# Sealed gas circuit-breaker pole, 12 kV, 1250 A

**Who needs it**
- Builders of indoor withdrawable breakers fit three poles to a truck.
- Their customers cannot service a gas space on site, so they want a complete pole, sealed for life.

**Ratings (IEC 62271-100)**
- 12 kV, 1250 A, 50 Hz; withstands 28 kV for one minute and 75 kV impulse
- Breaks 31.5 kA; carries an 80 kA peak
- At least 120 mm of air from live to earthed metal
- No more than 80 W lost at full current
- 2,000 operations; indoors, -5 to 40 °C, some dust and condensation

**Gas**
- SF6 at 2.8 bar gauge, to suit existing filling sets
- Loses at most 0.5% a year
- An internal fault must vent downward, without fragments

**Fits the existing truck**
- Two round plug-in ends, 35 mm across, 275 mm apart, 406 mm in front of the truck's mounting face
- Drive shaft 133 mm below the lower end's axis, standing 41 mm out of the mounting face; spline ISO 4156, 44 teeth, module 0.5, 30 degrees, 25 mm engaged
- One M8 steady point, 77 mm above the lower end's axis
- The truck turns the shaft 90 degrees and latches it. Its opening spring gives each pole 70 J, and torque never exceeds 80 N·m.

**Limits**
- No wider than 170 mm, as poles stand 210 mm apart
- No heavier than 25 kg, for one person to lift

**Business**
- 3,000 poles a year
- Factory cost: 700 euros at most
- We are a switchgear maker, at home in resin and copper. We have no hob for this spline and no furnace for hardening copper alloys.

**Design reasoning**

**What the fault and the spring ask**

At 80 kA the two arms push apart with 2×10⁻⁷ × 80,000² / 0.275 = 4,650 N per metre. Over a 216 mm arm that is about 1,000 N, or 110 N·m at its root. The 80 W limit allows 80 / 1250² = 51 microohm from end to end. The spring's 70 J has to part the contacts, overcome their friction and compress the gas. The gas must stay in for life.

**Putting out 31.5 kA with 70 J**

I choose a 55 mm stroke, which gives a mean force of 70 / 0.055 = 1,270 N. A cylinder of 68 mm bore slides over a fixed piston and blows gas through a nozzle. Around the 15.75 mm rod it has 3,437 mm² of working area.

A plain puffer takes all its pressure from the spring: on average at most 1,270 / 3,437 = 0.37 MPa, or 3.7 bar, with nothing left for friction. So the cylinder also holds a heating room of about 100 cm³ behind a one-way plate. On a heavy fault the arc heats this gas, which then does the blowing. A relief plate vents the puffer at 45 N / 236 mm² = 1.9 bar. I estimate 2.2 bar once it flows, or about 760 N. Friction of the sliding contacts adds about 0.2 × 20 × 30 = 120 N. A 75 mm stroke would widen the gap but leave only 930 N, too close to that sum.

The main contacts part after about 7 mm and the arcing contacts after about 16, so the arc burns on tungsten-copper tips. The nozzle's throat clears the pin between 30 and 35 mm. The open gap is 33 mm.

**A turning shaft in sealed gas**

A crank outside with a rod sliding through the base would drag 55 mm of surface through its seal at every operation. With the crank inside, the 23.8 mm shaft land turns only 19 mm past two EPDM rings. The crank goes inside.

Its throw is 40 mm and the link is 118 mm between centres. Swinging from 15 to 105 degrees past dead centre gives 55 mm. At the closed end one degree of error moves the contacts only 0.24 mm.

That same leverage is the worst load: if the rod jams there, 80 N·m / 13.8 mm = 5,800 N. The link is G10 glass-epoxy, 20 × 8 mm, because it also insulates the live rod from the earthed crank. Its eyes keep 80 mm², so they see a mean of 73 MPa. The peak at the hole isn't worked out, nor is tearing through the 5 mm of laminate beyond it. The shortest surface path along it, in the open position, is about 80 mm.

**Copper through a gas-tight wall**

An insulating tube between metal flanges needs a seal at each terminal. I cast the housing in filled epoxy round the copper terminals instead. Each has a raised bead on which the resin shrinks tight, and that removes two seals.

One core forms the gas space round the contacts with 0.5 degrees of draft and leaves through the base. It also locates both terminals and the register for the piston's support plate, so the contacts share one axis. Two channels beside the contacts let gas return.

Dust and condensation call for ribs. Four deep ones with the same surface path would make the pole about 188 mm wide. Fourteen ribs about 9 mm deep stay inside the limit, and their tapered flanks leave the mould halves freely.

**1250 A across moving joints**

Twenty sprung copper fingers grip the cylinder's nose, and twenty more inside the cylinder carry current to the piston's tube. A braid would have to flex 55 mm in the exhaust gas. The main fingers' narrowest necks are about 4 × 4 mm, together 320 mm², or 3.9 A/mm². They are short and lie between heavier copper.

Each arm is bored to 25 mm, which saves 0.86 kg and gives access to its one M12 screw. The thinnest section, 471 mm² at the 35 mm tip, runs at 2.7 A/mm² at most. Tightened to 80 N·m, the screw pulls about 33 kN. The joint would open at about 175 N·m, against the fault's 110. So the screw may lose 37% of its pull; uneven tightening and the creep of warm copper have still to be set against that.

Terminals, arms, carrier and fingers are copper ETP. Cylinder, deck, piston, support plate and arcing shanks are CuCr1Zr, which keeps its hardness when hot. We cannot age it, so we buy it already hardened.

**Closing, filling and venting the base**

An aluminium plug with a radial ring closes the base. A 3 mm steel plate and four M8 bolts hold it. It carries a bought 12 bar burst disc, which opens downward in petals that stay attached, and a brass fill valve with a second seal in its cap. At 13.2 bar, the disc's upper limit, the plug pushes with 17.5 kN, or 4.4 kN a bolt. The mean hoop stress in the 7 mm wall round it is 1.32 × 65 / 7 = 12 MPa.

**Making 3,000 a year**

- The housing is formed by pressure gelation.
- Both kinds of finger are stamped, as each runs to 60,000 a year. Only pad and heel are milled.
- From solid bar, most of the copper in carrier, cylinder and piston would become chips. To hold the cost limit they start as hot-extruded cups.
- The crank is forged and the shaft's flange is gravity die cast.
- The spline is cut with a gear-shaper cutter, since we have no hob and a broach could not pass the thicker shaft behind. That tool must be bought, and the shaft has a neck, 20.5 mm across, for it to run out.
- Bearings, seals, link bushes, springs round the fingers, burst disc and moisture sieve are bought.

**Order of assembly**

1. Cast the housing round terminals and inserts.
2. Pass the fixed contact in through the base and clamp it with the arcing pin.
3. Build piston, rod, link, crank and cylinder as one group, and screw it to the lower terminal and ledge with six M6 screws.
4. Push flange, bearings and shaft in from the side. A cone leads the shaft's hexagon into the crank.
5. Close the base, leak-test, evacuate, fill and cap.
6. Bolt on the arms and stretch on their silicone sleeves.

**Check against the brief**

- 28 kV, 75 kV and indoor climate: to be tested.
- Breaking 31.5 kA: to be tested. The pressures above are cold-gas estimates.
- 80 kA peak: the arm joints hold by calculation if their screws keep at least 63% of their pull; the whole pole is to be tested.
- 120 mm of air: met. The tips are 240 mm apart, and the lower arm's root is 185 mm from the base plate.
- 80 W, and temperature rise at 1250 A: to be tested. I estimate 45 microohm, or 70 W.
- Truck interfaces: met, with 35 mm ends, 275 mm spacing, 406 mm reach, the shaft 133 mm below and 41 mm out, 25 mm of spline engaged, and the steady point 77 mm above.
- 70 J: enough by estimate, as gas and friction take 880 × 0.055 = 48 J; opening speed is to be tested.
- 80 N·m: not shown. The link's eyes must be calculated for a jammed rod, and enlarged if they fall short.
- Filling at 2.8 bar, 0.5% a year, 2,000 operations: to be tested.
- Venting: downward through a non-fragmenting disc; to be tested.
- 170 mm wide: met, 151 over the mould line.
- 25 kg: met, at about 21 by adding up the pieces. I had aimed for 18.4, and resin and copper took the rest.
- 700 euros: not costed, which must be done before release. Extruded cups, stamped fingers, one arm design used twice and tungsten only at the tips serve it.

Weak spots: the finger necks are the most heavily loaded copper. The resin is only 6.8 mm thick beside the gas channels near the head, so every housing needs pressure and partial-discharge tests.

design.py (build123d, millimetres) builds the pieces and their assembly, and ends with product, the parts list, where each made piece names the folder of its shop programs. Its other words: bodies: what moves as one, the first standing still; joins: how the copies of a body hold; joints: a tree, each at 0 in the pose drawn; holds_by: the pair that keeps a setting, or hand, or load; stops: copies that meet at the end of a range; loops: pins that close a linkage; springs: their two ends; order: each copy with the way it comes from, and how far; show: about six seconds of the product at work; stands: false if it is held, hung or bolted down; mounted: what a wall, door or bench holds; comes_out: pulls right out; part_of: the larger machine; in_place: wound, tied or threaded where it sits; yearly: how many are made in a year; spec: the ratings, loads, sizes and flows of such a product; tools: tool points with their payload; fills: oil, gas, sand, potting or vacuum in a vessel, not drawn. Part 1 of 2:

FILE: design.py
"""One pole of a 12 kV, 1250 A gas circuit breaker: an auto-puffer interrupter in a cast-resin housing."""
from math import asin, cos, degrees, pi, radians, sin, tan

from build123d import *

# Pole axes: z from the base toward the head, x toward the arms.

# Housing
DRAFT, BOSS_DRAFT = 1, 3
HEIGHT, HEAD_Z, HEAD_R = 528, 476, 58.5
TUBE_R, UPPER_R = 63.5, 62.5
WAIST_R, WAIST_FROM, WAIST_FULL, WAIST_ROUND, WAIST_STEP = 69, 270, 282, 25, 312
RIB_R, RIB_PITCH, RIB_ROOT, RIB_CREST = 72, 24.5, 7, 3.2
LOWER_RIBS = [80.5 + k * RIB_PITCH for k in range(8)]
UPPER_RIBS = [339.5 + k * RIB_PITCH for k in range(6)]
SEAM_W, SEAM_H = 0.8, 0.3
BASE_X, BASE_Y, BASE_H, BASE_CORNER = 74, 72, 47, 12
CASE_BACK, CASE_FRONT, CASE_Y = 75, 13, 75
CASE_FROM, CASE_TO = 12, 99
PAD_X, PAD_Z, PAD_W, PAD_H = 78, 280, 56, 48
BOSS_X, BOSS_R = 96, 61.5
UPPER_BOSS_W, UPPER_BOSS_FROM, UPPER_BOSS_CORNER = 99, 364, 32
LOWER_ARM_Z, ARM_SPACING = 203, 275  # 12 kV breaker truck
UPPER_ARM_Z = LOWER_ARM_Z + ARM_SPACING
LABEL, LABEL_X, LABEL_Z = (60, 35, 0.1), -31, 35

# Gas room and cast-in metal
# One core forms the support plate's register and carries both terminals and the ledge's inserts, so all share its axis.
CORE_DRAFT, LEDGE_R, CASE_WALL = 0.5, 55, 27
CHAMBER_R, CHANNEL_R, CHANNEL_W = 43.5, 54, 50
PROUD = 1  # bolted faces stand clear of the resin
LEDGE_Z, CEILING_Z = LOWER_ARM_Z + PROUD, UPPER_ARM_Z + PROUD
INSERT_D, LEDGE_INSERT_D, INSERT_L, INSERT_THREAD, INSERT_DRILL = 12, 10, 22, 16.5, 18.5
INSERT_GROOVES, INSERT_GROOVE_W, INSERT_GROOVE_CUT, INSERT_ROUND = (8, 17), 3, 1, 3
LOWER_TERMINAL, UPPER_TERMINAL = (60, BOSS_X - 35), (50, BOSS_X + 30)  # diameter, length in the resin
STUB_OUT, STUB_IN = 12, 20  # the mould grips and seals on the terminal's stub
BEAD_TO, BEAD_H, BEAD_ROUND, TONGUE_ROUND, FLAT_ROUND = 34, 3, 2.5, 4, 2
FOOT_SCREW_R, FOOT_TAP, PIN_TAP = 49, (6, 13.5, 15.5), (12, 19, 22)  # thread, tapped, drilled
FOOT_SCREWS, STEADY_SCREWS = ([(FOOT_SCREW_R * cos(radians(a)), FOOT_SCREW_R * sin(radians(a))) for a in angles]
                              for angles in ((-24, -8, 8, 24), (135, 225)))

# Arms and sleeves
TIP_D, TIP_L = 35, 19
ARM_D, ARM_L, ARM_BORE, ARM_FLOOR = 38, 216, 25, 20
ARM_HOLE, ARM_THREAD, ARM_DRILL = 13, 23, 27
SLEEVE_BORE = 37  # stretched onto the arm
SLEEVE_L = STUB_OUT + ARM_L - TIP_L
LOWER_SLEEVE = [(49, 0), (49, 2), (30.5, 22), (24.5, SLEEVE_L)]
UPPER_SLEEVE = [(39, 0), (29.5, 26), (24.5, SLEEVE_L)]

# Base plate, gas cover and burst disc
PLATE_T, PLATE_X, PLATE_Y, BEND_R = 3, 75, 71, 3
RIM_H, RIM_STEP, RIM_FOOT = 13.5, 1, 21
LONG_RIM, SHORT_RIM = 127, 110
RIMS = [(0, PLATE_X, SHORT_RIM), (90, PLATE_Y, LONG_RIM), (180, PLATE_X, SHORT_RIM), (270, PLATE_Y, LONG_RIM)]
BOLT_SPACING, NOTCH_X, NOTCH_D = 106, 7, 7
WINDOW_D, WINDOW_AT = 66, (-16, 12)
COVER_D, COVER_T, COVER_PLAY = 130, 12, 0.3
COVER_GROOVE_D, COVER_GROOVE_W = 123.6, 5  # squeezes its ring 20% across the rim
DISC_D, DISC_T, DISC_NOSE_D, DISC_NOSE, DISC_PLAY = 72, 7, 68, 1.5, 0.1
DISC_BORE, DISC_FOIL, DISC_SEAL_Z, DISC_WELL = 62, 0.4, 4, 75

# Fill valve
VALVE_AT, NUT_D, NUT_H, NUT_CHAMFER = (10, -38), 26, 4.5, 0.8
NUT_PIN_D, NUT_PIN_R, NUT_PIN_DEPTH = 2.5, 9.6, 3  # for a pin spanner, under the cap's washer
CAP_AF, CAP_D, CAP_HEX = 18, 20.3, 10
CAP_END_D, CAP_L = 17.5, 17
CAP_WASHER_D, CAP_WASHER_T = 22, 1.5

# Inside the fill valve
VALVE_THREAD, VALVE_PITCH, VALVE_HOLE = 14, 1, 14.5
CAP_DEPTH, CAP_THREAD, CAP_UNDERCUT_D, CAP_UNDERCUT = 13, 10, 13.8, 2.5
VALVE_AF, VALVE_HEAD, VALVE_SHANK = 24, 8, 24.1
VALVE_WELL, VALVE_FLOOR = (30, VALVE_AF + 0.2, 5.5), 4.5  # the well holds the hexagon by two flats
VALVE_GLAND_D, VALVE_GLAND = 19.2, 1.5
VALVE_NOSE_D, VALVE_NOSE = 12.5, 2
POCKET_D, PORT_D = 8, 6
PLUG_L, PLUG_BORE, PLUG_HEAD_D, PLUG_HEAD, PLUG_PRESS = 5, 4.5, 9.5, 2.3, 0.04
POPPET_D, POPPET_T, POPPET_NECK, POPPET_LIFT = 7, 2, 1.5, 2
POPPET_LIP_D, POPPET_LIP = 5.6, 0.8
STEM_D, STEM_L, SPIGOT_D, SPIGOT_L = 2.5, 7, 4.2, 4
SPRING_D, SPRING_WIRE, SPRING_FITTED, SPRING_FREE = 6.5, 0.8, 14, 18.5
SPRING_SEAT = POPPET_NECK + POPPET_T
POCKET_DEPTH = PLUG_L + SPRING_FITTED + SPRING_SEAT
CONE_FOOT = VALVE_HEAD - POCKET_DEPTH + 0.25  # spring and gas press the ring this far into its seat

# Flange and shaft; lengths along the shaft count from the flange's outer face
SHAFT_Z, FLANGE_PCD = 70, 84
FLANGE_W, FLANGE_CORNER, FLANGE_T, FLANGE_CHAMFER, CAST_DRAFT = 106, 34, 7, 0.5, 3
FLANGE_X = CASE_BACK + FLANGE_T
SPLINE_MODULE, SPLINE_TEETH, SPLINE_ANGLE, SPLINE_PLAY = 0.5, 44, 30, 0.04  # ISO 4156, flat root; flanks drawn straight
SPLINE_D, SPLINE_ROOT = SPLINE_MODULE * (SPLINE_TEETH + 1), SPLINE_MODULE * (SPLINE_TEETH - 1.5)
SPLINE_FROM, SPLINE_TO, SPLINE_LEAD, NECK_D = -41, -7, 1.5, 20.5
SHAFT_CLIP, SHAFT_CLIP_Z = (21, 26, 1.2), -14.5

# Bearing hub, crank and link
HUB_HOLE, HUB_D, HUB_L = 60, 59.8, 63
HUB_SEAL_Z, HUB_GROOVE_W = 15, 4
GLAND_D, LAND_D, RELIEF_D = 24, 23.8, 41
SHAFT_SEALS, GLAND_GROOVE_D, LAND_LEAD = (5.5, 12.5), 28.8, (-3, 1)  # the rings stand still on the ground land
BEARING_D, BEARING_OD, BEARING_W, BEARINGS = 25, 47, 12, (19, 41)
SEAT_D, COLLAR_D, SHAFT_END_D, SHAFT_END = 25.01, 30, 15, 4
HUB_CLIP_Z = BEARINGS[1] + BEARING_W
CRANK_R, CRANK_T, CRANK_AF = 40, 12, 19
CRANK_HUB_R, CRANK_EYE_R, FORGE_DRAFT, FORGE_STOCK = 18, 10, 6, 1
CLOSED, SWING = 15, 90  # degrees from dead centre, and on from there to open
STOP_R, STOP_D, STOP_HOLE, STOP_L, STOP_FLOOR = 27, 10, 9.97, 20, 57
LINK_L, LINK_W, LINK_T, LINK_EYE, SIDE_PLAY = 118, 20, 8, 10, 0.2
PIN_D, PIN_PLAY, PIN_GRIP, PIN_L = 8, 0.05, 20.4, 26
CRANK_TO = FLANGE_X - LINK_T / 2 - SIDE_PLAY
CRANK_FROM = CRANK_TO - CRANK_T

# Fixed piston and its valves
FOOT_R, FOOT_BACK, FOOT_W, FOOT_T, FOOT_BORE, WELD_GAP = LEDGE_R - 0.1, 44, 84, 8, 44, 0.04
SIEVE_D, SIEVE_L, SIEVE_STUD, SIEVE_AT = 24, 45, 6, (25, -27)
TUBE_D, PISTON_BORE, PISTON_TAIL = 48, 38, 18
PISTON_D, PISTON_L, PISTON_HEAD, PISTON_BOSS_D, PISTON_BOSS = 67.4, 79, 10, 40, 6.5
PISTON_ROOF = PISTON_L - PISTON_HEAD
PISTON_VENTS, PISTON_VENT_D = (10, 63), 10
RING_BORE, RING_T, RING_W, RING_Z, RING_ARC = 64.9, 1.5, 6, 71, 356
FLAP_T, FLAP_LIFT, FLAP_PLAY = 1, 2, 0.5
REFILL_R, REFILL_PORT_D, REFILL_D = 28, 6, 64.5
RELIEF_PORTS, RELIEF_PORT_R, RELIEF_PORT_D, RELIEF_PLATE_D, RELIEF_LIFT = 12, 14, 5, 35, 2.5
RELIEF_SPRING_D, RELIEF_WIRE, RELIEF_FITTED, RELIEF_FREE = 28.5, 2, 14, 26  # 45 N: it opens at 1.9 bar
BUSH_D, BUSH_PRESS, BUSH_NECK_D, BUSH_STOP_D, BUSH_RIM_D, BUSH_RIM = 19, 0.06, 21, 24, 30, 1.5
BUSH_BORE, BUSH_L, BUSH_END = 16.8, PISTON_HEAD + PISTON_BOSS, FLAP_T + RELIEF_FITTED + BUSH_RIM
LINER_D, LINER_L = 18, 12  # an insulating bearing keeps current out of the rod

# Hollow rod, cylinder and nozzles: the puffer sweeps 190 cm3, the heating room holds 100
ROD_D, ROD_PLAY, ROD_L, ROD_BORE, ROD_FLOOR, EXHAUST_D, EXHAUST_Z = 16, 0.25, 119, 10, 30.5, 8, 35
STUD_D, STUD_PITCH, ROD_STUD = 14, 1, 22
FORK_D, FORK_FROM, FORK_TO, FORK_ROOT = 20, -10, 15, 11
GUIDE_L, GUIDE_PLAY = 10, 0.4  # the play lets the PTFE grow by 80 K
GUIDE_SEAT_D, GUIDE_SEAT_L = 17, 13
CYLINDER_D, CYLINDER_BORE, CYLINDER_DEPTH, CYLINDER_L = 74, 68, 85, 149.5
DECK_T, DECK_RIM, DECK_PLAY, DECK_THREAD, DECK_PITCH = 10, 2, 0.1, 66, 1
BLAST_PORTS, BLAST_R, BLAST_PORT_D, BLAST_D = 10, 20, 8, 51
ROOM_D, ROOM_TO, ROOM_ROUND, ROOF_T, ROOF_ROUND = 64.9, 129, 3, 5, 6
CONTACT_D, NOSE_BORE, NOSE_ROUND = 48, 42, 2.5
NOZZLE_D, NOZZLE_L, NOZZLE_RIM_D, NOZZLE_RIM, NOZZLE_ROUND = 41.6, 78, 48, 4, 3
THROAT_D, THROAT_FROM, THROAT_TO = 15, 45.5, 50.5
NOZZLE_INLET = [(18, -NOZZLE_RIM), (15, 2), (15, 43), (THROAT_D / 2, THROAT_FROM)]
NOZZLE_OUTLET = [(12.5, NOZZLE_L), (11, 55), (THROAT_D / 2, THROAT_TO)]
SHROUD_D, SHROUD_BORE, SHROUD_L, SHROUD_END, SHROUD_FOOT_D, SHROUD_FOOT = 25, 22, 67.5, 2.5, 27, 10
BARB, BARB_L, BARB_Z = 0.5, 3, 4

# Contacts: the main fingers part after 7 of the stroke of 55, the arcing contacts after 16, and the throat opens from 30
CARRIER_D, CARRIER_BORE, CARRIER_L, CARRIER_DEPTH, CARRIER_HOLE, CUP_ROUND = 58, 46, 68, 60, 12.5, 3
VENT_D, VENT_Z = 16, 49
COMB_D, COMB_T, SLOT_W, SLOT_FLOOR, SLOT_R = 65, 5, 4.4, 29.1, 1.6
HEEL_D, HEEL_FROM, HEEL_TO = 54, 22, 34
FINGERS, FINGER_T, FINGER_IN, FINGER_OUT, FINGER_ROUND, FINGER_STOCK = 20, 4, 30.4, 37.5, 1, 0.15
FINGER_BITE = 0.02  # the sprung pads are drawn a little into the cylinder that they press on
GARTERS, GARTER_SEAT, GARTER = (-8, 27.5), 32, (6, 1.2, 47)  # coil, wire, free bore: 24 N on each end of a finger
ROCKER_D, ROCKER_Z, ROCKER_W, PAD_FROM, PAD_TO, TAIL_Z = 45, 43.5, 5, 60.5, 65.5, 20
TAIL_GARTERS, TAIL_SEAT, TAIL_GARTER = (26.4, 31.6), 28, (5, 1, 40)  # 30 N on the pad of a sliding finger
ARC_D, ARC_L, ARC_ROUND, ARC_TIP, ARC_PEG_D, ARC_PEG, BRAZE_GAP = 14, 64, 4, 24, 8, 6, 0.1
ARC_COLLAR_D, ARC_COLLAR, ARC_AF, ARC_PILOT, ARC_STUD, ARC_PITCH = 19, 7, 17, 5.5, 25, 1.75
TULIP_D, TULIP_L, TULIP_BORE, TULIP_BASE = 20, 67, 16, 14
TULIP_COLLAR_D, TULIP_COLLAR, TULIP_AF = 27, 5, 24
SLITS, SLIT_W, SLIT_ROOT = 6, 0.8, 26
TULIP_GRIP, TULIP_TIP, TULIP_LAP, TULIP_TIP_ARC = 0.5, 5, 7, 54  # each finger is bent 0.5 aside by the pin: 18 N
SHROUD_Z = FLAP_T + FLAP_LIFT + TULIP_COLLAR

# Standard parts: O-rings as (bore, cord), clips and washers as (bore, outside, thickness)
BASE_SEAL, DISC_SEAL, HUB_SEAL, SHAFT_SEAL = (123, 4), (68, 2), (55, 3), (23.5, 3)
VALVE_SEAL, CAP_SEAL, POPPET_SEAL = (14, 2), (8, 3), (4, 1.5)
HUB_CLIP, DISC_CLIP, PISTON_CLIP, CIRCLIP_PLAY = (42, 49.5, 1.75), (67, 78, 2.5), (37.5, 45, 1.75), 0.1
PIN_CLIP, E_CLIP, CLIP_PLAY = (6, 12, 0.7), (12, 23, 1.3), 0.05
WASHER, ARM_WASHER = (8.2, 16, 1.4), (12.4, 24, 1.6)
CONTACT_WASHER, FOOT_WASHER = (13, 18, 1.1), (6.4, 10, 0.7)
TAP_DRILL, M6_CLEAR, M8_CLEAR = {6: 5, 8: 6.8, 12: 10.2, 14: 13}, 6.5, 9

ON_BASE = (Align.CENTER, Align.CENTER, Align.MIN)
HANGING = (Align.CENTER, Align.CENTER, Align.MAX)


def link_lean(angle):
    return degrees(asin(CRANK_R * sin(radians(angle)) / LINK_L))


def eye_height(angle):
    """Height of the drive rod's pin with the crank that far from dead centre."""
    return SHAFT_Z + CRANK_R * cos(radians(angle)) + LINK_L * cos(radians(link_lean(angle)))


def along_x(x, y, z):
    return Plane((x, y, z), x_dir=(0, 0, 1), z_dir=(1, 0, 0)).location


# Places in the pole, with the contacts closed
STROKE = eye_height(CLOSED) - eye_height(CLOSED + SWING)
POSE = Pos(0, 0, CASE_Y + SEAM_H) * Rot(-90, 0, 0)
FLIP = Rot(180, 0, 0)
AT_ARMS = [along_x(BOSS_X, 0, z) for z in (LOWER_ARM_Z, UPPER_ARM_Z)]
AT_FLANGE = along_x(-FLANGE_X, 0, SHAFT_Z)
AT_SHAFT = AT_FLANGE * Rot(0, 0, -CLOSED)
AT_ROD = Pos(0, 0, eye_height(CLOSED))
AT_PINS = [AT_SHAFT * Pos(CRANK_R, 0, CRANK_FROM + PIN_GRIP / 2), AT_ROD * along_x(0, 0, 0)]
AT_PISTON = Pos(0, 0, LOWER_ARM_Z)
AT_RELIEF = AT_PISTON * Pos(0, 0, PISTON_ROOF) * FLIP
AT_CROWN = AT_PISTON * Pos(0, 0, PISTON_L)
AT_CYLINDER = AT_ROD * Pos(0, 0, ROD_L - CYLINDER_DEPTH)
AT_DECK = AT_ROD * Pos(0, 0, ROD_L + DECK_T)
AT_CARRIER = Pos(0, 0, UPPER_ARM_Z - CARRIER_L)
AT_ARCING_PIN = AT_CARRIER * Pos(0, 0, CARRIER_DEPTH - CONTACT_WASHER[2])
FINGER_TURNS = [Rot(0, 0, k * 360 / FINGERS) for k in range(FINGERS)]
AT_VALVE = Pos(*VALVE_AT, VALVE_FLOOR)
AT_CAP = Pos(*VALVE_AT, -PLATE_T - NUT_H - CAP_WASHER_T)
AT_POPPET = AT_VALVE * Pos(0, 0, VALVE_HEAD - POCKET_DEPTH)
BASE_HOLES = GridLocations(BOLT_SPACING, BOLT_SPACING, 2, 2).locations
FLANGE_HOLES = PolarLocations(FLANGE_PCD / 2, 4).locations
BASE_INSERTS = [hole * FLIP for hole in BASE_HOLES]
FLANGE_INSERTS = [AT_FLANGE * hole * Pos(0, 0, FLANGE_T) * FLIP for hole in FLANGE_HOLES]
PAD_INSERT = along_x(-PAD_X, 0, PAD_Z) * FLIP
AT_INSERTS = [*BASE_INSERTS, *FLANGE_INSERTS, PAD_INSERT]
LEDGE_INSERTS = [Pos(x, y, LOWER_ARM_Z) * FLIP for x, y in STEADY_SCREWS]


def half_section(corners):
    """A sketch of corners (radius, height), or (radius, height, blend)."""
    with BuildSketch(Plane.XZ, mode=Mode.PRIVATE) as section:
        with BuildLine():
            Polyline(*[corner[:2] for corner in corners], close=True)
        make_face()
        for r, z, *blend in corners:
            if blend:
                fillet(section.vertices().sort_by_distance((r, z, 0))[0], *blend)
    return section.sketch


def ring(bore, outside, height, z=0):
    with BuildPart(mode=Mode.PRIVATE) as part:
        with BuildSketch(Plane.XY.offset(z)):
            Circle(outside / 2)
            Circle(bore / 2, mode=Mode.SUBTRACT)
        extrude(amount=height)
    return part.part


def groove(inner_d, outer_d, width, z):
    add(ring(inner_d, outer_d, width, z), mode=Mode.SUBTRACT)


def relief_size(d, pitch):
    """Diameter and width of an outside thread's relief."""
    return d - 1.4 * pitch, 2 * pitch


def thread_relief(d, pitch, z):
    floor, width = relief_size(d, pitch)
    groove(floor, d, width, z)


def tapped_hole(d, thread, drilled):
    """A blind thread under each current location."""
    Cylinder(d / 2, thread, align=HANGING, mode=Mode.SUBTRACT)
    Cylinder(TAP_DRILL[d] / 2, drilled, align=HANGING, mode=Mode.SUBTRACT)


def chamber():
    """The interrupter's bore above the ledge, with a gas channel on each side"""
    with BuildPart(mode=Mode.PRIVATE) as room:
        with BuildSketch(Plane.XY.offset(LOWER_ARM_Z)) as plan:
            Circle(CHANNEL_R)
            Rectangle(CHANNEL_W, 2 * LEDGE_R, mode=Mode.INTERSECT)
            Circle(CHAMBER_R)
            fillet([v for v in plan.vertices() if abs(v.Y) > 1], 5)
        extrude(amount=CEILING_Z - LOWER_ARM_Z, taper=CORE_DRAFT)
    return room.part


def gas_room():
    """The room that the core leaves; it narrows from the base to the head"""
    with BuildPart(mode=Mode.PRIVATE) as room:
        Cone(LEDGE_R + LEDGE_Z * tan(radians(CORE_DRAFT)), LEDGE_R, LEDGE_Z, align=ON_BASE)
        with Locations((CASE_WALL - CASE_BACK, 0, 0)):  # thick wall behind the flange
            Box(CASE_WALL, 2 * CASE_Y, HEIGHT, (0, CORE_DRAFT, 0), (Align.MAX, Align.CENTER, Align.CENTER), Mode.SUBTRACT)
        add(chamber())
        Cylinder(COVER_D / 2, COVER_T + COVER_PLAY, align=ON_BASE)
        Cone(COVER_D / 2 + 1, COVER_D / 2, 2.5, align=ON_BASE)  # lead-in for the base seal
    return room.part


def drafted_block(back, front, half_width, height, corners, edges):
    """A rounded block whose sides fall away from the mould line."""
    with BuildPart(mode=Mode.PRIVATE) as block:
        with BuildSketch() as plan:
            side = [(x, half_width - abs(x) * tan(radians(DRAFT))) for x in (front, 0, -back)]
            Polygon(*side, *[(x, -y) for x, y in side[::-1]], align=None)
            for end, radius in zip((0, -1), corners):
                fillet(plan.vertices().group_by(Axis.X)[end], radius)
        extrude(amount=height)
        for end, radius in zip((0, -1), edges):
            fillet(block.edges().group_by(Axis.Z)[end], radius)
    return block.part


def make_housing():
    with BuildPart() as housing:
        # head
        with BuildSketch(Plane.XY.offset(HEAD_Z)):
            Circle(HEAD_R)
            Trapezoid(2 * HEAD_R, BOSS_X, 90 - BOSS_DRAFT, rotation=-90, align=(Align.CENTER, Align.MIN))
        extrude(amount=HEIGHT - HEAD_Z)
        fillet(housing.edges().group_by(Axis.Z)[-1], 1.5)
        # ribbed tube with a smooth waist
        with BuildSketch(Plane.XZ) as tube:
            neck = UPPER_RIBS[-1] + RIB_ROOT / 2
            Polygon((0, BASE_H), (TUBE_R, BASE_H), (TUBE_R, WAIST_FROM), (WAIST_R, WAIST_FULL), (WAIST_R, WAIST_STEP),
                    (WAIST_R - 1, WAIST_STEP + 1), (WAIST_R - 1, UPPER_RIBS[0]), (UPPER_R, UPPER_RIBS[0]),
                    (UPPER_R, UPPER_RIBS[-1]), (UPPER_R - 1, neck), (HEAD_R, neck), (HEAD_R, HEAD_Z), (0, HEAD_Z), align=None)
            with Locations([(UPPER_R - 1, z) for z in LOWER_RIBS + UPPER_RIBS]):
                rise = RIB_R - UPPER_R + 1
                Polygon((0, -RIB_ROOT / 2), (rise, -RIB_CREST / 2), (rise, RIB_CREST / 2), (0, RIB_ROOT / 2), align=None)
            fillet([v for v in tube.vertices() if v.X >= UPPER_R - 0.1
                    and any(abs(v.Y - z) < RIB_ROOT / 2 for z in LOWER_RIBS + UPPER_RIBS)], 1.5)
            fillet(tube.vertices().sort_by_distance((WAIST_R, WAIST_FULL, 0))[0], WAIST_ROUND)
        revolve(axis=Axis.Z)
        # base
        add(drafted_block(BASE_X, BASE_X, BASE_Y, BASE_H, (BASE_CORNER, BASE_CORNER), (2, 2)))
        # crankcase, with the flange's seat
        with Locations((0, 0, CASE_FROM)):
            add(drafted_block(CASE_BACK, CASE_FRONT, CASE_Y, CASE_TO - CASE_FROM, (3, 8), (2, 2.5)))
        with BuildSketch(Plane.YZ.offset(-CASE_BACK)):
            with Locations((0, SHAFT_Z)):
                RectangleRounded(FLANGE_W + 1, FLANGE_W + 1, FLANGE_CORNER)
        extrude(amount=CASE_BACK - CASE_WALL, taper=-DRAFT)
        # support pad
        with BuildSketch(Plane.YZ):
            with Locations((0, PAD_Z)):
                RectangleRounded(PAD_W, PAD_H, 3)
        extrude(amount=-PAD_X, taper=DRAFT)
        # terminal bosses
        with BuildSketch(Plane.YZ):
            with Locations((0, LOWER_ARM_Z)):
                Circle(BOSS_R)
            with Locations((0, UPPER_BOSS_FROM)):
                RectangleRounded(UPPER_BOSS_W, HEAD_Z + UPPER_BOSS_CORNER + 1 - UPPER_BOSS_FROM, UPPER_BOSS_CORNER, align=(Align.CENTER, Align.MIN))
        extrude(amount=BOSS_X, taper=BOSS_DRAFT)
        fillet(housing.edges().group_by(Axis.X)[-1].sort_by(Axis.Z)[0], 3)
        # mould line
        with BuildSketch(Plane.YZ):
            offset(tube.sketch_local, SEAM_H, kind=Kind.INTERSECTION)
            for reach, start, end in ((BASE_Y, 2.5, BASE_H), (CASE_Y, CASE_FROM + 2.5, CASE_TO - 3), (HEAD_R, HEAD_Z, HEIGHT - 2)):
                with Locations((0, start)):
                    Rectangle(reach + SEAM_H, end - start, align=Align.MIN)
            mirror(about=Plane.YZ)
        extrude(amount=SEAM_W / 2, both=True)
        # gas room and shaft opening
        add(gas_room(), mode=Mode.SUBTRACT)
        with Locations(AT_FLANGE):
            Cylinder(HUB_HOLE / 2, HUB_L, align=ON_BASE, mode=Mode.SUBTRACT)
            with Locations((0, 0, FLANGE_T)):  # lead-in for the hub's seal
                Cone(HUB_HOLE / 2 + 1, HUB_HOLE / 2, 3, align=ON_BASE, mode=Mode.SUBTRACT)
        for places, d in ((AT_INSERTS, INSERT_D), (LEDGE_INSERTS, LEDGE_INSERT_D)):
            with Locations(places):
                add(insert_blank(d), mode=Mode.SUBTRACT)
        for place, size in zip(AT_ARMS, (LOWER_TERMINAL, UPPER_TERMINAL)):
            add(place * terminal_blank(*size), mode=Mode.SUBTRACT)
    return housing.part


def insert_blank(d):
    with BuildPart(mode=Mode.PRIVATE) as blank:
        Cylinder(d / 2, INSERT_L, align=HANGING)
        fillet(blank.edges().sort_by(Axis.Z)[0], INSERT_ROUND)
        for depth in INSERT_GROOVES:
            groove(d - INSERT_GROOVE_CUT, d, INSERT_GROOVE_W, -depth)
    return blank.part


def threaded_insert(d, thread):
    with BuildPart() as insert:
        add(insert_blank(d))
        tapped_hole(thread, INSERT_THREAD, INSERT_DRILL)
    return insert.part


def make_insert():
    return threaded_insert(INSERT_D, 8)


def make_ledge_insert():
    return threaded_insert(LEDGE_INSERT_D, 6)


def terminal_blank(d, length):
    """A stub, a bead on which the resin shrinks gas-tight, and a half-round tongue; the buried edges are rounded."""
    with BuildPart(mode=Mode.PRIVATE) as blank:
        r, bead = d / 2, d / 2 + BEAD_H
        revolve(half_section([(0, -BEAD_TO), (r, -BEAD_TO), (r, -length, TONGUE_ROUND), (0, -length)]), Axis.Z)
        split(bisect_by=Plane.YZ)
        fillet(blank.faces().sort_by(Axis.X)[0].edges().sort_by(Axis.Z)[:-1], FLAT_ROUND)
        revolve(half_section([(0, STUB_OUT), (ARM_D / 2, STUB_OUT), (ARM_D / 2, -STUB_IN, BEAD_ROUND), (bead, -STUB_IN, BEAD_ROUND),
                              (bead, -BEAD_TO, BEAD_ROUND), (0, -BEAD_TO)]), Axis.Z)
    return blank.part


def terminal(size, screws, tap):
    with BuildPart() as part:
        add(terminal_blank(*size))
        with Locations((0, 0, STUB_OUT)):
            tapped_hole(12, ARM_THREAD, ARM_DRILL)
        with Locations([Pos(0, y, x - BOSS_X) * Rot(0, -90, 0) for x, y in screws]):
            tapped_hole(*tap)
    return part.part


def make_lower_terminal():
    """Its hollow end lies flush in the chamber's wall."""
    with BuildPart() as part:
        add(terminal(LOWER_TERMINAL, FOOT_SCREWS, FOOT_TAP))
        add(AT_ARMS[0].inverse() * chamber(), mode=Mode.SUBTRACT)
    return part.part


def make_upper_terminal():
    return terminal(UPPER_TERMINAL, [(0, 0)], PIN_TAP)


def make_arm():
    with BuildPart() as arm:
        Cylinder(ARM_D / 2, ARM_L - TIP_L, align=ON_BASE)
        Cylinder(TIP_D / 2, ARM_L, align=ON_BASE)
        fillet(arm.edges().sort_by(Axis.Z)[-1], 2)
        with Locations((0, 0, ARM_L)):
            CounterBoreHole(ARM_HOLE / 2, ARM_BORE / 2, ARM_L - ARM_FLOOR)
    return arm.part


def sleeve(outside, blend):
    with BuildPart() as part:
        bore = [(SLEEVE_BORE / 2, SLEEVE_L), (SLEEVE_BORE / 2, 0)]
        revolve(half_section([*outside[:-2], (*outside[-2], blend), (*outside[-1], 2.5), *bore]), Axis.Z)
    return part.part


def make_lower_sleeve():
    return sleeve(LOWER_SLEEVE, 3)


def make_upper_sleeve():
    return sleeve(UPPER_SLEEVE, 60)


def make_base_plate():
    with BuildPart() as plate:
        bend = BEND_R + PLATE_T
        with BuildSketch():
            quarter = [(PLATE_X - bend, SHORT_RIM / 2), (LONG_RIM / 2, PLATE_Y - bend)]
            half = quarter + [(-x, y) for x, y in quarter[::-1]]
            Polygon(*half, *[(-x, -y) for x, y in half], align=None)
        extrude(amount=-PLATE_T)
        # four rims, each standing on its two ends
        for turn, reach, length in RIMS:
            across = Plane.XZ.rotated((0, 0, turn))
            with BuildSketch(across):
                with Locations((reach - bend, -bend)):
                    Circle(bend)
                    Circle(BEND_R, mode=Mode.SUBTRACT)
                    Rectangle(bend, bend, align=Align.MIN, mode=Mode.INTERSECT)
                with Locations((reach, -bend)):
                    Rectangle(PLATE_T, RIM_H - bend, align=Align.MAX)
            extrude(amount=length / 2, both=True)
            with BuildSketch(across):
                with Locations((reach, -RIM_H)):
                    Rectangle(2 * bend, 2 * RIM_STEP)
            extrude(amount=length / 2 - RIM_FOOT, both=True, mode=Mode.SUBTRACT)
        with Locations((NOTCH_X, PLATE_Y, RIM_STEP - RIM_H)):
            Cylinder(NOTCH_D / 2, 2 * bend, rotation=(90, 0, 0), mode=Mode.SUBTRACT)
        for places, d in ((BASE_HOLES, M8_CLEAR), ([WINDOW_AT], WINDOW_D), ([VALVE_AT], VALVE_HOLE)):
            with Locations(places):
                Hole(d / 2)
    return plate.part


def make_cover():
    """A stiff plug that leads the gas load to the bolts; it carries the burst disc and the fill valve."""
    with BuildPart() as cover:
        Cylinder((COVER_D - COVER_PLAY) / 2, COVER_T, align=ON_BASE)
        chamfer(cover.edges().sort_by(Axis.Z)[-1], 0.5)
        groove(COVER_GROOVE_D, COVER_D, COVER_GROOVE_W, (COVER_T - COVER_GROOVE_W) / 2)
        with BuildSketch(Plane.XY.offset(VALVE_FLOOR)):
            with Locations(VALVE_AT):
                RectangleRounded(*VALVE_WELL)
        extrude(amount=COVER_T, mode=Mode.SUBTRACT)
        with Locations(AT_VALVE):
            CounterBoreHole(VALVE_HOLE / 2, VALVE_GLAND_D / 2, VALVE_GLAND)
        with Locations((*WINDOW_AT, COVER_T)):
            CounterBoreHole(DISC_NOSE_D / 2, DISC_WELL / 2, COVER_T - DISC_T)
        with Locations((*WINDOW_AT, DISC_T)):
            CounterSinkHole(DISC_D / 2, DISC_D / 2 + 0.6, DISC_T - DISC_NOSE, counter_sink_angle=60)
            groove(DISC_WELL, DISC_CLIP[1], DISC_CLIP[2] + CIRCLIP_PLAY, 0)
    return cover.part


def hexagon(across_flats, height, z=0):
    with BuildPart(mode=Mode.PRIVATE) as part:
        with BuildSketch(Plane.XY.offset(z)):
            RegularPolygon(across_flats / 2, 6, major_radius=False)
        extrude(amount=height)
    return part.part


def make_valve_body():
    with BuildPart() as body:
        add(hexagon(VALVE_AF, VALVE_HEAD))
        Cylinder(VALVE_THREAD / 2, VALVE_SHANK - VALVE_NOSE, align=HANGING)
        Cylinder(VALVE_NOSE_D / 2, VALVE_SHANK, align=HANGING)
        with Locations((0, 0, CONE_FOOT + (POCKET_D - PORT_D) / 2)):  # the cone centres the poppet's ring
            CounterSinkHole(PORT_D / 2, POCKET_D / 2, counter_sink_angle=90)
    return body.part


def make_valve_nut():
    with BuildPart() as nut:
        add(ring(VALVE_THREAD, NUT_D, NUT_H))
        chamfer(nut.faces().sort_by(Axis.Z)[-1].outer_wire().edges(), NUT_CHAMFER)
        with Locations((NUT_PIN_R, 0, NUT_H), (-NUT_PIN_R, 0, NUT_H)):
            Hole(NUT_PIN_D / 2, NUT_PIN_DEPTH)
    return nut.part


def make_valve_cap():
    with BuildPart() as cap:
        Cylinder(CAP_D / 2, CAP_HEX, align=HANGING)
        add(hexagon(CAP_AF, -CAP_HEX), mode=Mode.INTERSECT)
        Cylinder(CAP_END_D / 2, CAP_L, align=HANGING)
        chamfer(cap.edges().sort_by(Axis.Z)[0], 1)
        tapped_hole(VALVE_THREAD, CAP_THREAD, CAP_DEPTH)
        groove(CAP_SEAL[0], CAP_UNDERCUT_D, CAP_UNDERCUT, -CAP_DEPTH)
    return cap.part


def make_poppet():
    with BuildPart() as poppet:
        Cylinder(STEM_D / 2, STEM_L, align=HANGING)
        Cylinder(POPPET_LIP_D / 2, POPPET_LIP, align=HANGING)
        Cylinder(SPIGOT_D / 2, SPRING_SEAT + SPIGOT_L, align=ON_BASE)
        with Locations((0, 0, POPPET_NECK)):
            Cylinder(POPPET_D / 2, POPPET_T, align=ON_BASE)
    return poppet.part


def make_valve_spring():
    return ring(SPRING_D - 2 * SPRING_WIRE, SPRING_D, SPRING_FITTED)


def make_valve_plug():
    with BuildPart() as plug:
        Cylinder(PLUG_HEAD_D / 2, PLUG_HEAD, align=ON_BASE)
        Cylinder((POCKET_D + PLUG_PRESS) / 2, PLUG_L, align=HANGING)
        chamfer(plug.edges().sort_by(Axis.Z)[0], 0.3)
        Hole(PLUG_BORE / 2)
    return plug.part


def flange_plate(stock=0):
    with BuildPart(mode=Mode.PRIVATE) as plate:
        with BuildSketch(Plane.XY.offset(-stock)):
            grown = stock * tan(radians(CAST_DRAFT))
            RectangleRounded(FLANGE_W + 2 * grown, FLANGE_W + 2 * grown, FLANGE_CORNER + grown)
        extrude(amount=FLANGE_T + 2 * stock, taper=CAST_DRAFT)
    return plate.part


def make_flange():
    with BuildPart() as flange:
        add(flange_plate())
        chamfer(flange.edges().group_by(Axis.Z)[0], FLANGE_CHAMFER)
        Cylinder(HUB_D / 2, HUB_L, align=ON_BASE)
        groove(HUB_SEAL[0], HUB_D, HUB_GROOVE_W, HUB_SEAL_Z - HUB_GROOVE_W / 2)
        with Locations((0, 0, HUB_L)):
            CounterBoreHole(RELIEF_D / 2, BEARING_OD / 2, HUB_L - BEARINGS[0], HUB_L - BEARINGS[0] + 1)
            Cone(BEARING_OD / 2, BEARING_OD / 2 + 0.5, 1, align=HANGING, mode=Mode.SUBTRACT)
        with Locations((0, 0, BEARINGS[0] - 1)):
            CounterSinkHole(GLAND_D / 2, GLAND_D / 2 + 0.7, counter_sink_angle=40)
        for z in SHAFT_SEALS:
            groove(GLAND_D, GLAND_GROOVE_D, HUB_GROOVE_W, z - HUB_GROOVE_W / 2)
        groove(BEARING_OD, HUB_CLIP[1], HUB_CLIP[2] + CIRCLIP_PLAY, HUB_CLIP_Z)
        with Locations(FLANGE_HOLES):
            Hole(M8_CLEAR / 2)
        with BuildSketch(Plane.XY.offset(STOP_FLOOR)):  # the crank's stop pin swings in this gap
            SlotArc(CenterArc((0, 0), STOP_R, 180 - CLOSED, -SWING, mode=Mode.PRIVATE), STOP_D)
        extrude(amount=HUB_L, mode=Mode.SUBTRACT)
    return flange.part


def spline_gaps():
    with BuildSketch(mode=Mode.PRIVATE) as gaps:
        flank, mouth_r = SPLINE_ANGLE + 90 / SPLINE_TEETH, (SPLINE_D + SPLINE_MODULE) / 2
        mouth = SPLINE_MODULE * (pi / 2 + 2 * tan(radians(flank))) + SPLINE_PLAY
        with PolarLocations(mouth_r, SPLINE_TEETH, 180 / SPLINE_TEETH):
            Trapezoid(mouth, mouth_r - SPLINE_ROOT / 2, 90 - flank, rotation=90, align=(Align.CENTER, Align.MIN))
    return gaps.sketch


def crank_end():
    """The stub and the cone that leads the hexagon into the crank."""
    flat, end = CRANK_AF / 2, CRANK_TO + SHAFT_END
    return [(SHAFT_END_D / 2, end), (SHAFT_END_D / 2, CRANK_TO), (flat - 1, CRANK_TO), (flat + 2, CRANK_TO - 2), (flat + 2, CRANK_FROM)]


def make_shaft():
    with BuildPart() as shaft:
        revolve(half_section([(0, CRANK_TO + SHAFT_END), *crank_end(), (0, CRANK_FROM)]), Axis.Z)
        add(hexagon(CRANK_AF - PIN_PLAY, CRANK_T + SHAFT_END, CRANK_FROM), mode=Mode.INTERSECT)
        for d, start, end in ((SPLINE_D, SPLINE_FROM, SPLINE_TO), (NECK_D, SPLINE_TO, LAND_LEAD[1]), (LAND_D, LAND_LEAD[1], BEARINGS[0]),
                              (SEAT_D, BEARINGS[0], CRANK_FROM), (COLLAR_D, BEARINGS[0] + BEARING_W, BEARINGS[1])):
            with Locations((0, 0, start)):
                Cylinder(d / 2, end - start, align=ON_BASE)
        with Locations((0, 0, LAND_LEAD[0])):
            Cone(NECK_D / 2, LAND_D / 2, LAND_LEAD[1] - LAND_LEAD[0], align=ON_BASE)
        chamfer(shaft.edges().sort_by(Axis.Z)[0], SPLINE_LEAD)
        extrude(Pos(0, 0, SPLINE_FROM) * spline_gaps(), SPLINE_TO - SPLINE_FROM, mode=Mode.SUBTRACT)
        groove(*SHAFT_CLIP[:2], SHAFT_CLIP[2] + CIRCLIP_PLAY, SHAFT_CLIP_Z)
        groove(*E_CLIP[:2], E_CLIP[2] + CLIP_PLAY, CRANK_TO)
    return shaft.part


def crank_forging():
    with BuildPart(mode=Mode.PRIVATE) as forging:
        with BuildSketch():
            with BuildLine():
                eye, tail = (degrees(asin((CRANK_HUB_R - CRANK_EYE_R) / r)) for r in (CRANK_R, STOP_R))
                arcs = [CenterArc((CRANK_R, 0), CRANK_EYE_R, eye - 90, 180 - 2 * eye), CenterArc((0, 0), CRANK_HUB_R, 90 - eye, eye + tail),
                        CenterArc((-STOP_R, 0), CRANK_EYE_R, 90 + tail, 180 - 2 * tail), CenterArc((0, 0), CRANK_HUB_R, 270 - tail, eye + tail)]
                for before, after in zip(arcs, arcs[1:] + arcs[:1]):
                    Line(before @ 1, after @ 0)
            make_face()
        extrude(amount=CRANK_T / 2 + FORGE_STOCK, both=True, taper=FORGE_DRAFT)
        fillet(forging.edges().group_by(Axis.Z)[0] + forging.edges().group_by(Axis.Z)[-1], 2)
    return forging.part


def make_crank():
    with BuildPart() as crank:
        add(crank_forging())
        Cylinder(2 * CRANK_R, CRANK_T, mode=Mode.INTERSECT)
        add(hexagon(CRANK_AF, CRANK_T, -CRANK_T / 2), mode=Mode.SUBTRACT)
        with Locations((CRANK_R, 0)):
            Hole(PIN_D / 2)
        with Locations((-STOP_R, 0)):
            Hole(STOP_HOLE / 2)
    return crank.part


def make_link():
    """Sealed all over with epoxy paint against arced gas, and bushed in both eyes."""
    with BuildPart() as link:
        with BuildSketch():
            SlotCenterPoint((-LINK_L / 2, 0), (0, 0), LINK_W)
        extrude(amount=LINK_T / 2, both=True)
        with Locations((0, 0), (-LINK_L, 0)):
            Hole(LINK_EYE / 2)
    return link.part


def make_link_pin():
    with BuildPart() as pin:
        Cylinder((PIN_D - PIN_PLAY) / 2, PIN_L)
        chamfer(pin.edges().sort_by(Axis.Z)[-1], 0.5)
        width = PIN_CLIP[2] + CLIP_PLAY
        for z in (PIN_GRIP / 2, -PIN_GRIP / 2 - width):
            groove(PIN_CLIP[0], PIN_D, width, z)
    return pin.part


def make_drive_rod():
    """Hollow: the gas that blows through the tulip leaves by two windows under the piston."""
    with BuildPart() as rod:
        Cylinder(STUD_D / 2, ROD_L + ROD_STUD, align=ON_BASE)
        chamfer(rod.edges().sort_by(Axis.Z)[-1], 0.7)
        thread_relief(STUD_D, STUD_PITCH, ROD_L)
        Cylinder((ROD_D - ROD_PLAY) / 2, ROD_L, align=ON_BASE)
        Cylinder((GUIDE_SEAT_D - PIN_PLAY) / 2, FORK_TO + GUIDE_SEAT_L, align=ON_BASE)
        groove(*E_CLIP[:2], E_CLIP[2] + CLIP_PLAY, FORK_TO + GUIDE_L)
        with Locations((0, 0, FORK_FROM)):
            Cylinder(FORK_D / 2, FORK_TO - FORK_FROM, align=ON_BASE)
            Box(LINK_T + 2 * SIDE_PLAY, FORK_D, FORK_ROOT - FORK_FROM, align=ON_BASE, mode=Mode.SUBTRACT)
        with Locations((0, 0, ROD_FLOOR)):
            Cylinder(ROD_BORE / 2, ROD_L, align=ON_BASE, mode=Mode.SUBTRACT)
        for d, z in ((PIN_D, 0), (EXHAUST_D, EXHAUST_Z)):
            with Locations(along_x(0, 0, z)):
                Hole(d / 2)
    return rod.part


def make_crosshead():
    """Runs in the piston's bore, takes the link's side thrust and keeps the exhaust off the link."""
    return ring(GUIDE_SEAT_D, PISTON_BORE - GUIDE_PLAY, GUIDE_L - SIDE_PLAY)


def foot_outline(stock=0):
    """Three arcs centre it in the housing's register; gas passes along its sides."""
    with BuildSketch(mode=Mode.PRIVATE) as outline:
        with Locations((-FOOT_BACK, 0)):
            Rectangle(2 * LEDGE_R, FOOT_W, align=(Align.MIN, Align.CENTER))
        Circle(FOOT_R + stock, mode=Mode.INTERSECT)
    return outline.sketch


def make_support_plate():
    with BuildPart() as plate:
        extrude(foot_outline(), -FOOT_T)
        Hole(FOOT_BORE / 2)
        with Locations(FOOT_SCREWS + STEADY_SCREWS):
            Hole(M6_CLEAR / 2)
        with Locations(SIEVE_AT):
            Hole(SIEVE_STUD / 2)
    return plate.part


def make_piston():
    """Support tube and head in one: refill ports outside the tube, relief ports inside it."""
    with BuildPart() as piston:
        with Locations((0, 0, PISTON_ROOF)):
            Cylinder(PISTON_D / 2, PISTON_HEAD, align=ON_BASE)
        chamfer(piston.edges().sort_by(Axis.Z)[-1], 0.5)
        Cylinder(TUBE_D / 2, PISTON_ROOF, align=ON_BASE)
        Cylinder((FOOT_BORE - WELD_GAP) / 2, PISTON_TAIL, align=HANGING)
        Cylinder(PISTON_BOSS_D / 2, PISTON_L + PISTON_BOSS, align=ON_BASE)
        Hole(PISTON_BORE / 2, PISTON_ROOF)
        Hole(BUSH_D / 2)
        groove(ROCKER_D, TUBE_D, ROCKER_W, ROCKER_Z)
        groove(RING_BORE, PISTON_D, RING_W + SIDE_PLAY, RING_Z)
        groove(*PISTON_CLIP[:2], PISTON_CLIP[2] + CIRCLIP_PLAY, PISTON_L + FLAP_T + FLAP_LIFT)
        with BuildSketch(Plane.XY.offset(PISTON_ROOF)):
            with PolarLocations(REFILL_R, FINGERS):
                Circle(REFILL_PORT_D / 2)
            with PolarLocations(RELIEF_PORT_R, RELIEF_PORTS):
                Circle(RELIEF_PORT_D / 2)
        extrude(amount=BUSH_L, mode=Mode.SUBTRACT)
        with Locations([Rot(0, 0, turn) * along_x(0, 0, z) for z in PISTON_VENTS for turn in (45, -45)]):
            Hole(PISTON_VENT_D / 2)
    return piston.part


def make_piston_ring():
    with BuildPart() as band:
        with BuildSketch(Plane.XZ):
            with Locations((RING_BORE / 2, 0)):
                Rectangle(RING_T, RING_W, align=Align.MIN)
        revolve(axis=Axis.Z, revolution_arc=RING_ARC)
    return band.part


def bush_outside():
    """Press seat, the relief plate's guide and lift stop, and the spring's seat."""
    seat, stop, rim = (BUSH_D + BUSH_PRESS) / 2, FLAP_T + RELIEF_LIFT, FLAP_T + RELIEF_FITTED
    return [(seat - 0.3, -BUSH_L), (seat, 1 - BUSH_L), (seat, 0), (BUSH_NECK_D / 2, 0), (BUSH_NECK_D / 2, stop),
            (BUSH_STOP_D / 2, stop), (BUSH_STOP_D / 2, rim), (BUSH_RIM_D / 2, rim), (BUSH_RIM_D / 2, BUSH_END)]


def make_rod_bush():
    with BuildPart() as bush:
        revolve(half_section([*bush_outside(), (0, BUSH_END), (0, -BUSH_L)]), Axis.Z)
        with Locations((0, 0, BUSH_END)):
            CounterBoreHole(BUSH_BORE / 2, LINER_D / 2, LINER_L)
    return bush.part


def make_refill_plate():
    return ring(PISTON_BOSS_D + FLAP_PLAY, REFILL_D, FLAP_T)


def make_relief_plate():
    return ring(BUSH_NECK_D + FLAP_PLAY, RELIEF_PLATE_D, FLAP_T)


def make_relief_spring():
    return ring(RELIEF_SPRING_D - 2 * RELIEF_WIRE, RELIEF_SPRING_D, RELIEF_FITTED)


def make_blast_plate():
    return ring(TULIP_D + FLAP_PLAY, BLAST_D, FLAP_T)


def cylinder_outside():
    roof = ROOM_TO + ROOF_T
    return [(NOSE_BORE / 2, CYLINDER_L), (CONTACT_D / 2, CYLINDER_L, NOSE_ROUND), (CONTACT_D / 2, roof, 1), (CYLINDER_D / 2, roof, ROOF_ROUND)]


def cylinder_inside():
    r, step = CYLINDER_BORE / 2, CYLINDER_DEPTH + DECK_RIM
    return [(r + 1, 0), (r, 2), (r, step), (ROOM_D / 2, step), (ROOM_D / 2, ROOM_TO, ROOM_ROUND),
            (NOSE_BORE / 2 + 0.7, ROOM_TO), (NOSE_BORE / 2, ROOM_TO + 1.5)]


def make_cylinder():
    """Puffer cylinder, heating room and moving main contact in one."""
    with BuildPart() as cylinder:
        revolve(half_section([*cylinder_outside(), (CYLINDER_D / 2, 0, 1.5), *cylinder_inside()]), Axis.Z)
        groove(ROOM_D, DECK_THREAD, DECK_T, CYLINDER_DEPTH + DECK_RIM)
    return cylinder.part


def make_deck():
    """Parts the puffer from the heating room; a pin spanner in its ports screws it home."""
    with BuildPart() as deck:
        add(ring(STUD_D, DECK_THREAD, DECK_T))
        thread_relief(DECK_THREAD, DECK_PITCH, DECK_RIM)
        add(ring(STUD_D, CYLINDER_BORE - DECK_PLAY, DECK_RIM))
        with PolarLocations(BLAST_R, BLAST_PORTS):
            Hole(BLAST_PORT_D / 2)
    return deck.part


def make_carrier():
    """A vented cup with a groove for the fingers' heels, and a comb that spaces them and stops their tips."""
    with BuildPart() as carrier:
        Cylinder(COMB_D / 2, COMB_T, align=ON_BASE)
        with PolarLocations(SLOT_FLOOR, FINGERS):
            Box(COMB_D, SLOT_W, COMB_T, align=(Align.MIN, Align.CENTER, Align.MIN), mode=Mode.SUBTRACT)
        fillet([e for e in carrier.edges().filter_by(Axis.Z) if e.center().length < FINGER_IN], SLOT_R)
        Cylinder(CARRIER_D / 2, CARRIER_L, align=ON_BASE)
        fillet(carrier.edges().sort_by(Axis.Z)[-1], CUP_ROUND)
        groove(HEEL_D, CARRIER_D, HEEL_TO - HEEL_FROM, HEEL_FROM)
        with Locations(FLIP):
            CounterSinkHole(CARRIER_BORE / 2, CARRIER_BORE / 2 + 1, CARRIER_DEPTH, counter_sink_angle=90)
        Hole(CARRIER_HOLE / 2)
        with Locations([Rot(0, 0, turn) * along_x(0, 0, VENT_Z) for turn in (45, -45)]):
            Hole(VENT_D / 2)
    return carrier.part


def finger_corners():
    """(radius, height) of the blank, from the tip's pad past the heel and back over the two spring seats."""
    tip, heel = CONTACT_D / 2 - FINGER_STOCK, HEEL_D / 2 - FINGER_STOCK
    seats = [corner for z in GARTERS[::-1] for corner in
             ((FINGER_OUT, z + 4), (GARTER_SEAT, z + 2.3), (GARTER_SEAT, z - 2.3), (FINGER_OUT, z - 4))]
    return [(tip + 2.5, -14), (tip, -10), (tip, -6), (FINGER_IN, -1), (FINGER_IN, HEEL_FROM + 0.1), (heel, HEEL_FROM + 0.1),
            (heel, HEEL_TO - 0.1), (FINGER_OUT, HEEL_TO - 0.1), *seats, (FINGER_OUT, -14)]


def sliding_finger_corners():
    """(radius, height) of the blank: tail, heel, the nib that stands in a refill port, pad and spring seat."""
    tail, heel, pad = TUBE_D / 2 + 0.7, ROCKER_D / 2 - FINGER_STOCK, CYLINDER_BORE / 2 + FINGER_STOCK
    front, nib, back = REFILL_R - 1.6, REFILL_R + 1.6, CYLINDER_BORE / 2 - 1.5
    low, high, shoulder, top = ROCKER_Z + 0.1, ROCKER_Z + ROCKER_W - 0.1, PISTON_ROOF - 0.7, PISTON_ROOF + 4
    horn, seat = TAIL_GARTERS[0] - 2.9, TAIL_GARTERS[1] + 1.7
    return [(tail, TAIL_Z), (tail, low), (heel, low), (heel, high), (front, high), (front, top), (nib, top), (nib, shoulder), (back, shoulder),
            (pad, PAD_TO), (pad, PAD_FROM), (back, PAD_FROM - 3), (back, seat + 3), (TAIL_SEAT, seat), (TAIL_SEAT, horn), (back, horn), (back, TAIL_Z)]


def finger_blank(corners):
    with BuildPart(mode=Mode.PRIVATE) as blank:
        extrude(half_section([(*corner, FINGER_ROUND) for corner in corners]), FINGER_T / 2, both=True)
    return blank.part


def make_finger():
    """Pad and heel are milled to the rounds that they bear on."""
    with BuildPart() as finger:
        add(finger_blank(finger_corners()))
        Cylinder(CONTACT_D / 2 - FINGER_BITE, CARRIER_L, align=HANGING, mode=Mode.SUBTRACT)
        Cylinder(HEEL_D / 2, CARRIER_L, align=ON_BASE, mode=Mode.SUBTRACT)
    return finger.part


def make_sliding_finger():
    """A rocker on the piston's tube: the springs round its tail press the heel in, and the milled pad out against the cylinder."""
    with BuildPart() as finger:
        add(finger_blank(sliding_finger_corners()))
        add(ring(ROCKER_D, CYLINDER_BORE + 2 * FINGER_BITE, PISTON_L), mode=Mode.INTERSECT)
    return finger.part

def make_arcing_pin():
    """Its stud centres the carrier and clamps it to the upper terminal."""
    with BuildPart() as pin:
        Cylinder(ARC_COLLAR_D / 2, ARC_COLLAR, align=HANGING)
        add(hexagon(ARC_AF, -ARC_COLLAR), mode=Mode.INTERSECT)
        Cylinder(ARC_D / 2, ARC_L - ARC_TIP, align=HANGING)
        Cylinder((ARC_PEG_D - BRAZE_GAP) / 2, ARC_L - ARC_TIP + ARC_PEG, align=HANGING)
        Cylinder(PIN_TAP[0] / 2, ARC_STUD, align=ON_BASE)
        chamfer(pin.edges().sort_by(Axis.Z)[-1], 1)
        thread_relief(PIN_TAP[0], ARC_PITCH, ARC_PILOT)
        Cylinder((CARRIER_HOLE - PIN_PLAY) / 2, ARC_PILOT, align=ON_BASE)
    return pin.part


def make_pin_tip():
    with BuildPart() as tip:
        Cylinder(ARC_D / 2, ARC_TIP, align=HANGING)
        fillet(tip.edges().sort_by(Axis.Z)[0], ARC_ROUND)
        Hole(ARC_PEG_D / 2, ARC_PEG + 0.5)
    return tip.part


def tulip_outside():
    """From the fingers' end over the shroud's seat and barb to the collar."""
    seat, barb, end = SHROUD_BORE / 2, SHROUD_Z + BARB_Z, SHROUD_Z + SHROUD_FOOT
    return [(TULIP_D / 2, TULIP_L), (TULIP_D / 2, end + 2), (seat, end), (seat, barb + BARB_L), (seat + BARB, barb), (seat, barb), (seat, SHROUD_Z)]


def make_arcing_tulip():
    """Spring fingers, drawn free; its threaded foot locks the deck on the rod."""
    with BuildPart() as tulip:
        revolve(half_section([*tulip_outside(), (TULIP_D / 2, SHROUD_Z), (TULIP_D / 2, 0), (0, 0), (0, TULIP_L)]), Axis.Z)
        add(ring(STUD_D, TULIP_COLLAR_D, TULIP_COLLAR, FLAP_T + FLAP_LIFT))
        add(hexagon(TULIP_AF, TULIP_L), mode=Mode.INTERSECT)
        with Locations((0, 0, TULIP_L)):
            CounterBoreHole(STUD_D / 2, TULIP_BORE / 2, TULIP_L - TULIP_BASE)
        with BuildSketch(Plane.XY.offset(SLIT_ROOT)):
            with PolarLocations(TULIP_D / 2, SLITS):
                Rectangle(TULIP_D / 2, SLIT_W)
        extrude(amount=TULIP_L, mode=Mode.SUBTRACT)
    return tulip.part


def make_tulip_tip():
    """Caps a finger's end and laps into its bore."""
    with BuildPart() as tip:
        lip, bore, r = ARC_D / 2 - TULIP_GRIP, TULIP_BORE / 2, TULIP_D / 2
        section = half_section([(lip + 1.5, TULIP_TIP), (lip, TULIP_TIP - 2, 2), (lip, -1), (ARC_D / 2, -TULIP_LAP),
                                (bore, -TULIP_LAP), (bore, 0), (r, 0), (r, TULIP_TIP, 1.5)])
        revolve(Rot(0, 0, (360 / SLITS - TULIP_TIP_ARC) / 2) * section, Axis.Z, TULIP_TIP_ARC)
    return tip.part


def nozzle_outside():
    """From the mouth over the barb and the seat to the rim."""
    seat, barb = NOSE_BORE / 2, CYLINDER_L - ROOM_TO
    return [(NOZZLE_D / 2, NOZZLE_L, NOZZLE_ROUND), (NOZZLE_D / 2, barb + BARB_L), (seat + BARB, barb), (seat, barb), (seat, 0),
            (NOZZLE_RIM_D / 2, 0), (NOZZLE_RIM_D / 2, -NOZZLE_RIM)]


def make_nozzle():
    """Snapped in from inside: the gas presses its rim on the cylinder's roof, and the main contact backs its wall."""
    with BuildPart() as nozzle:
        revolve(half_section(nozzle_outside() + NOZZLE_INLET + NOZZLE_OUTLET[::-1]), Axis.Z)
    return nozzle.part


def shroud_outside():
    return [(THROAT_D / 2, SHROUD_L), (SHROUD_D / 2, SHROUD_L, NOZZLE_ROUND), (SHROUD_D / 2, SHROUD_FOOT + 2),
            (SHROUD_FOOT_D / 2, SHROUD_FOOT), (SHROUD_FOOT_D / 2, 0)]


def shroud_inside():
    r, end = SHROUD_BORE / 2, SHROUD_L - SHROUD_END
    return [(r + BARB, 0), (r, 1), (r, end), (THROAT_D / 2, end)]
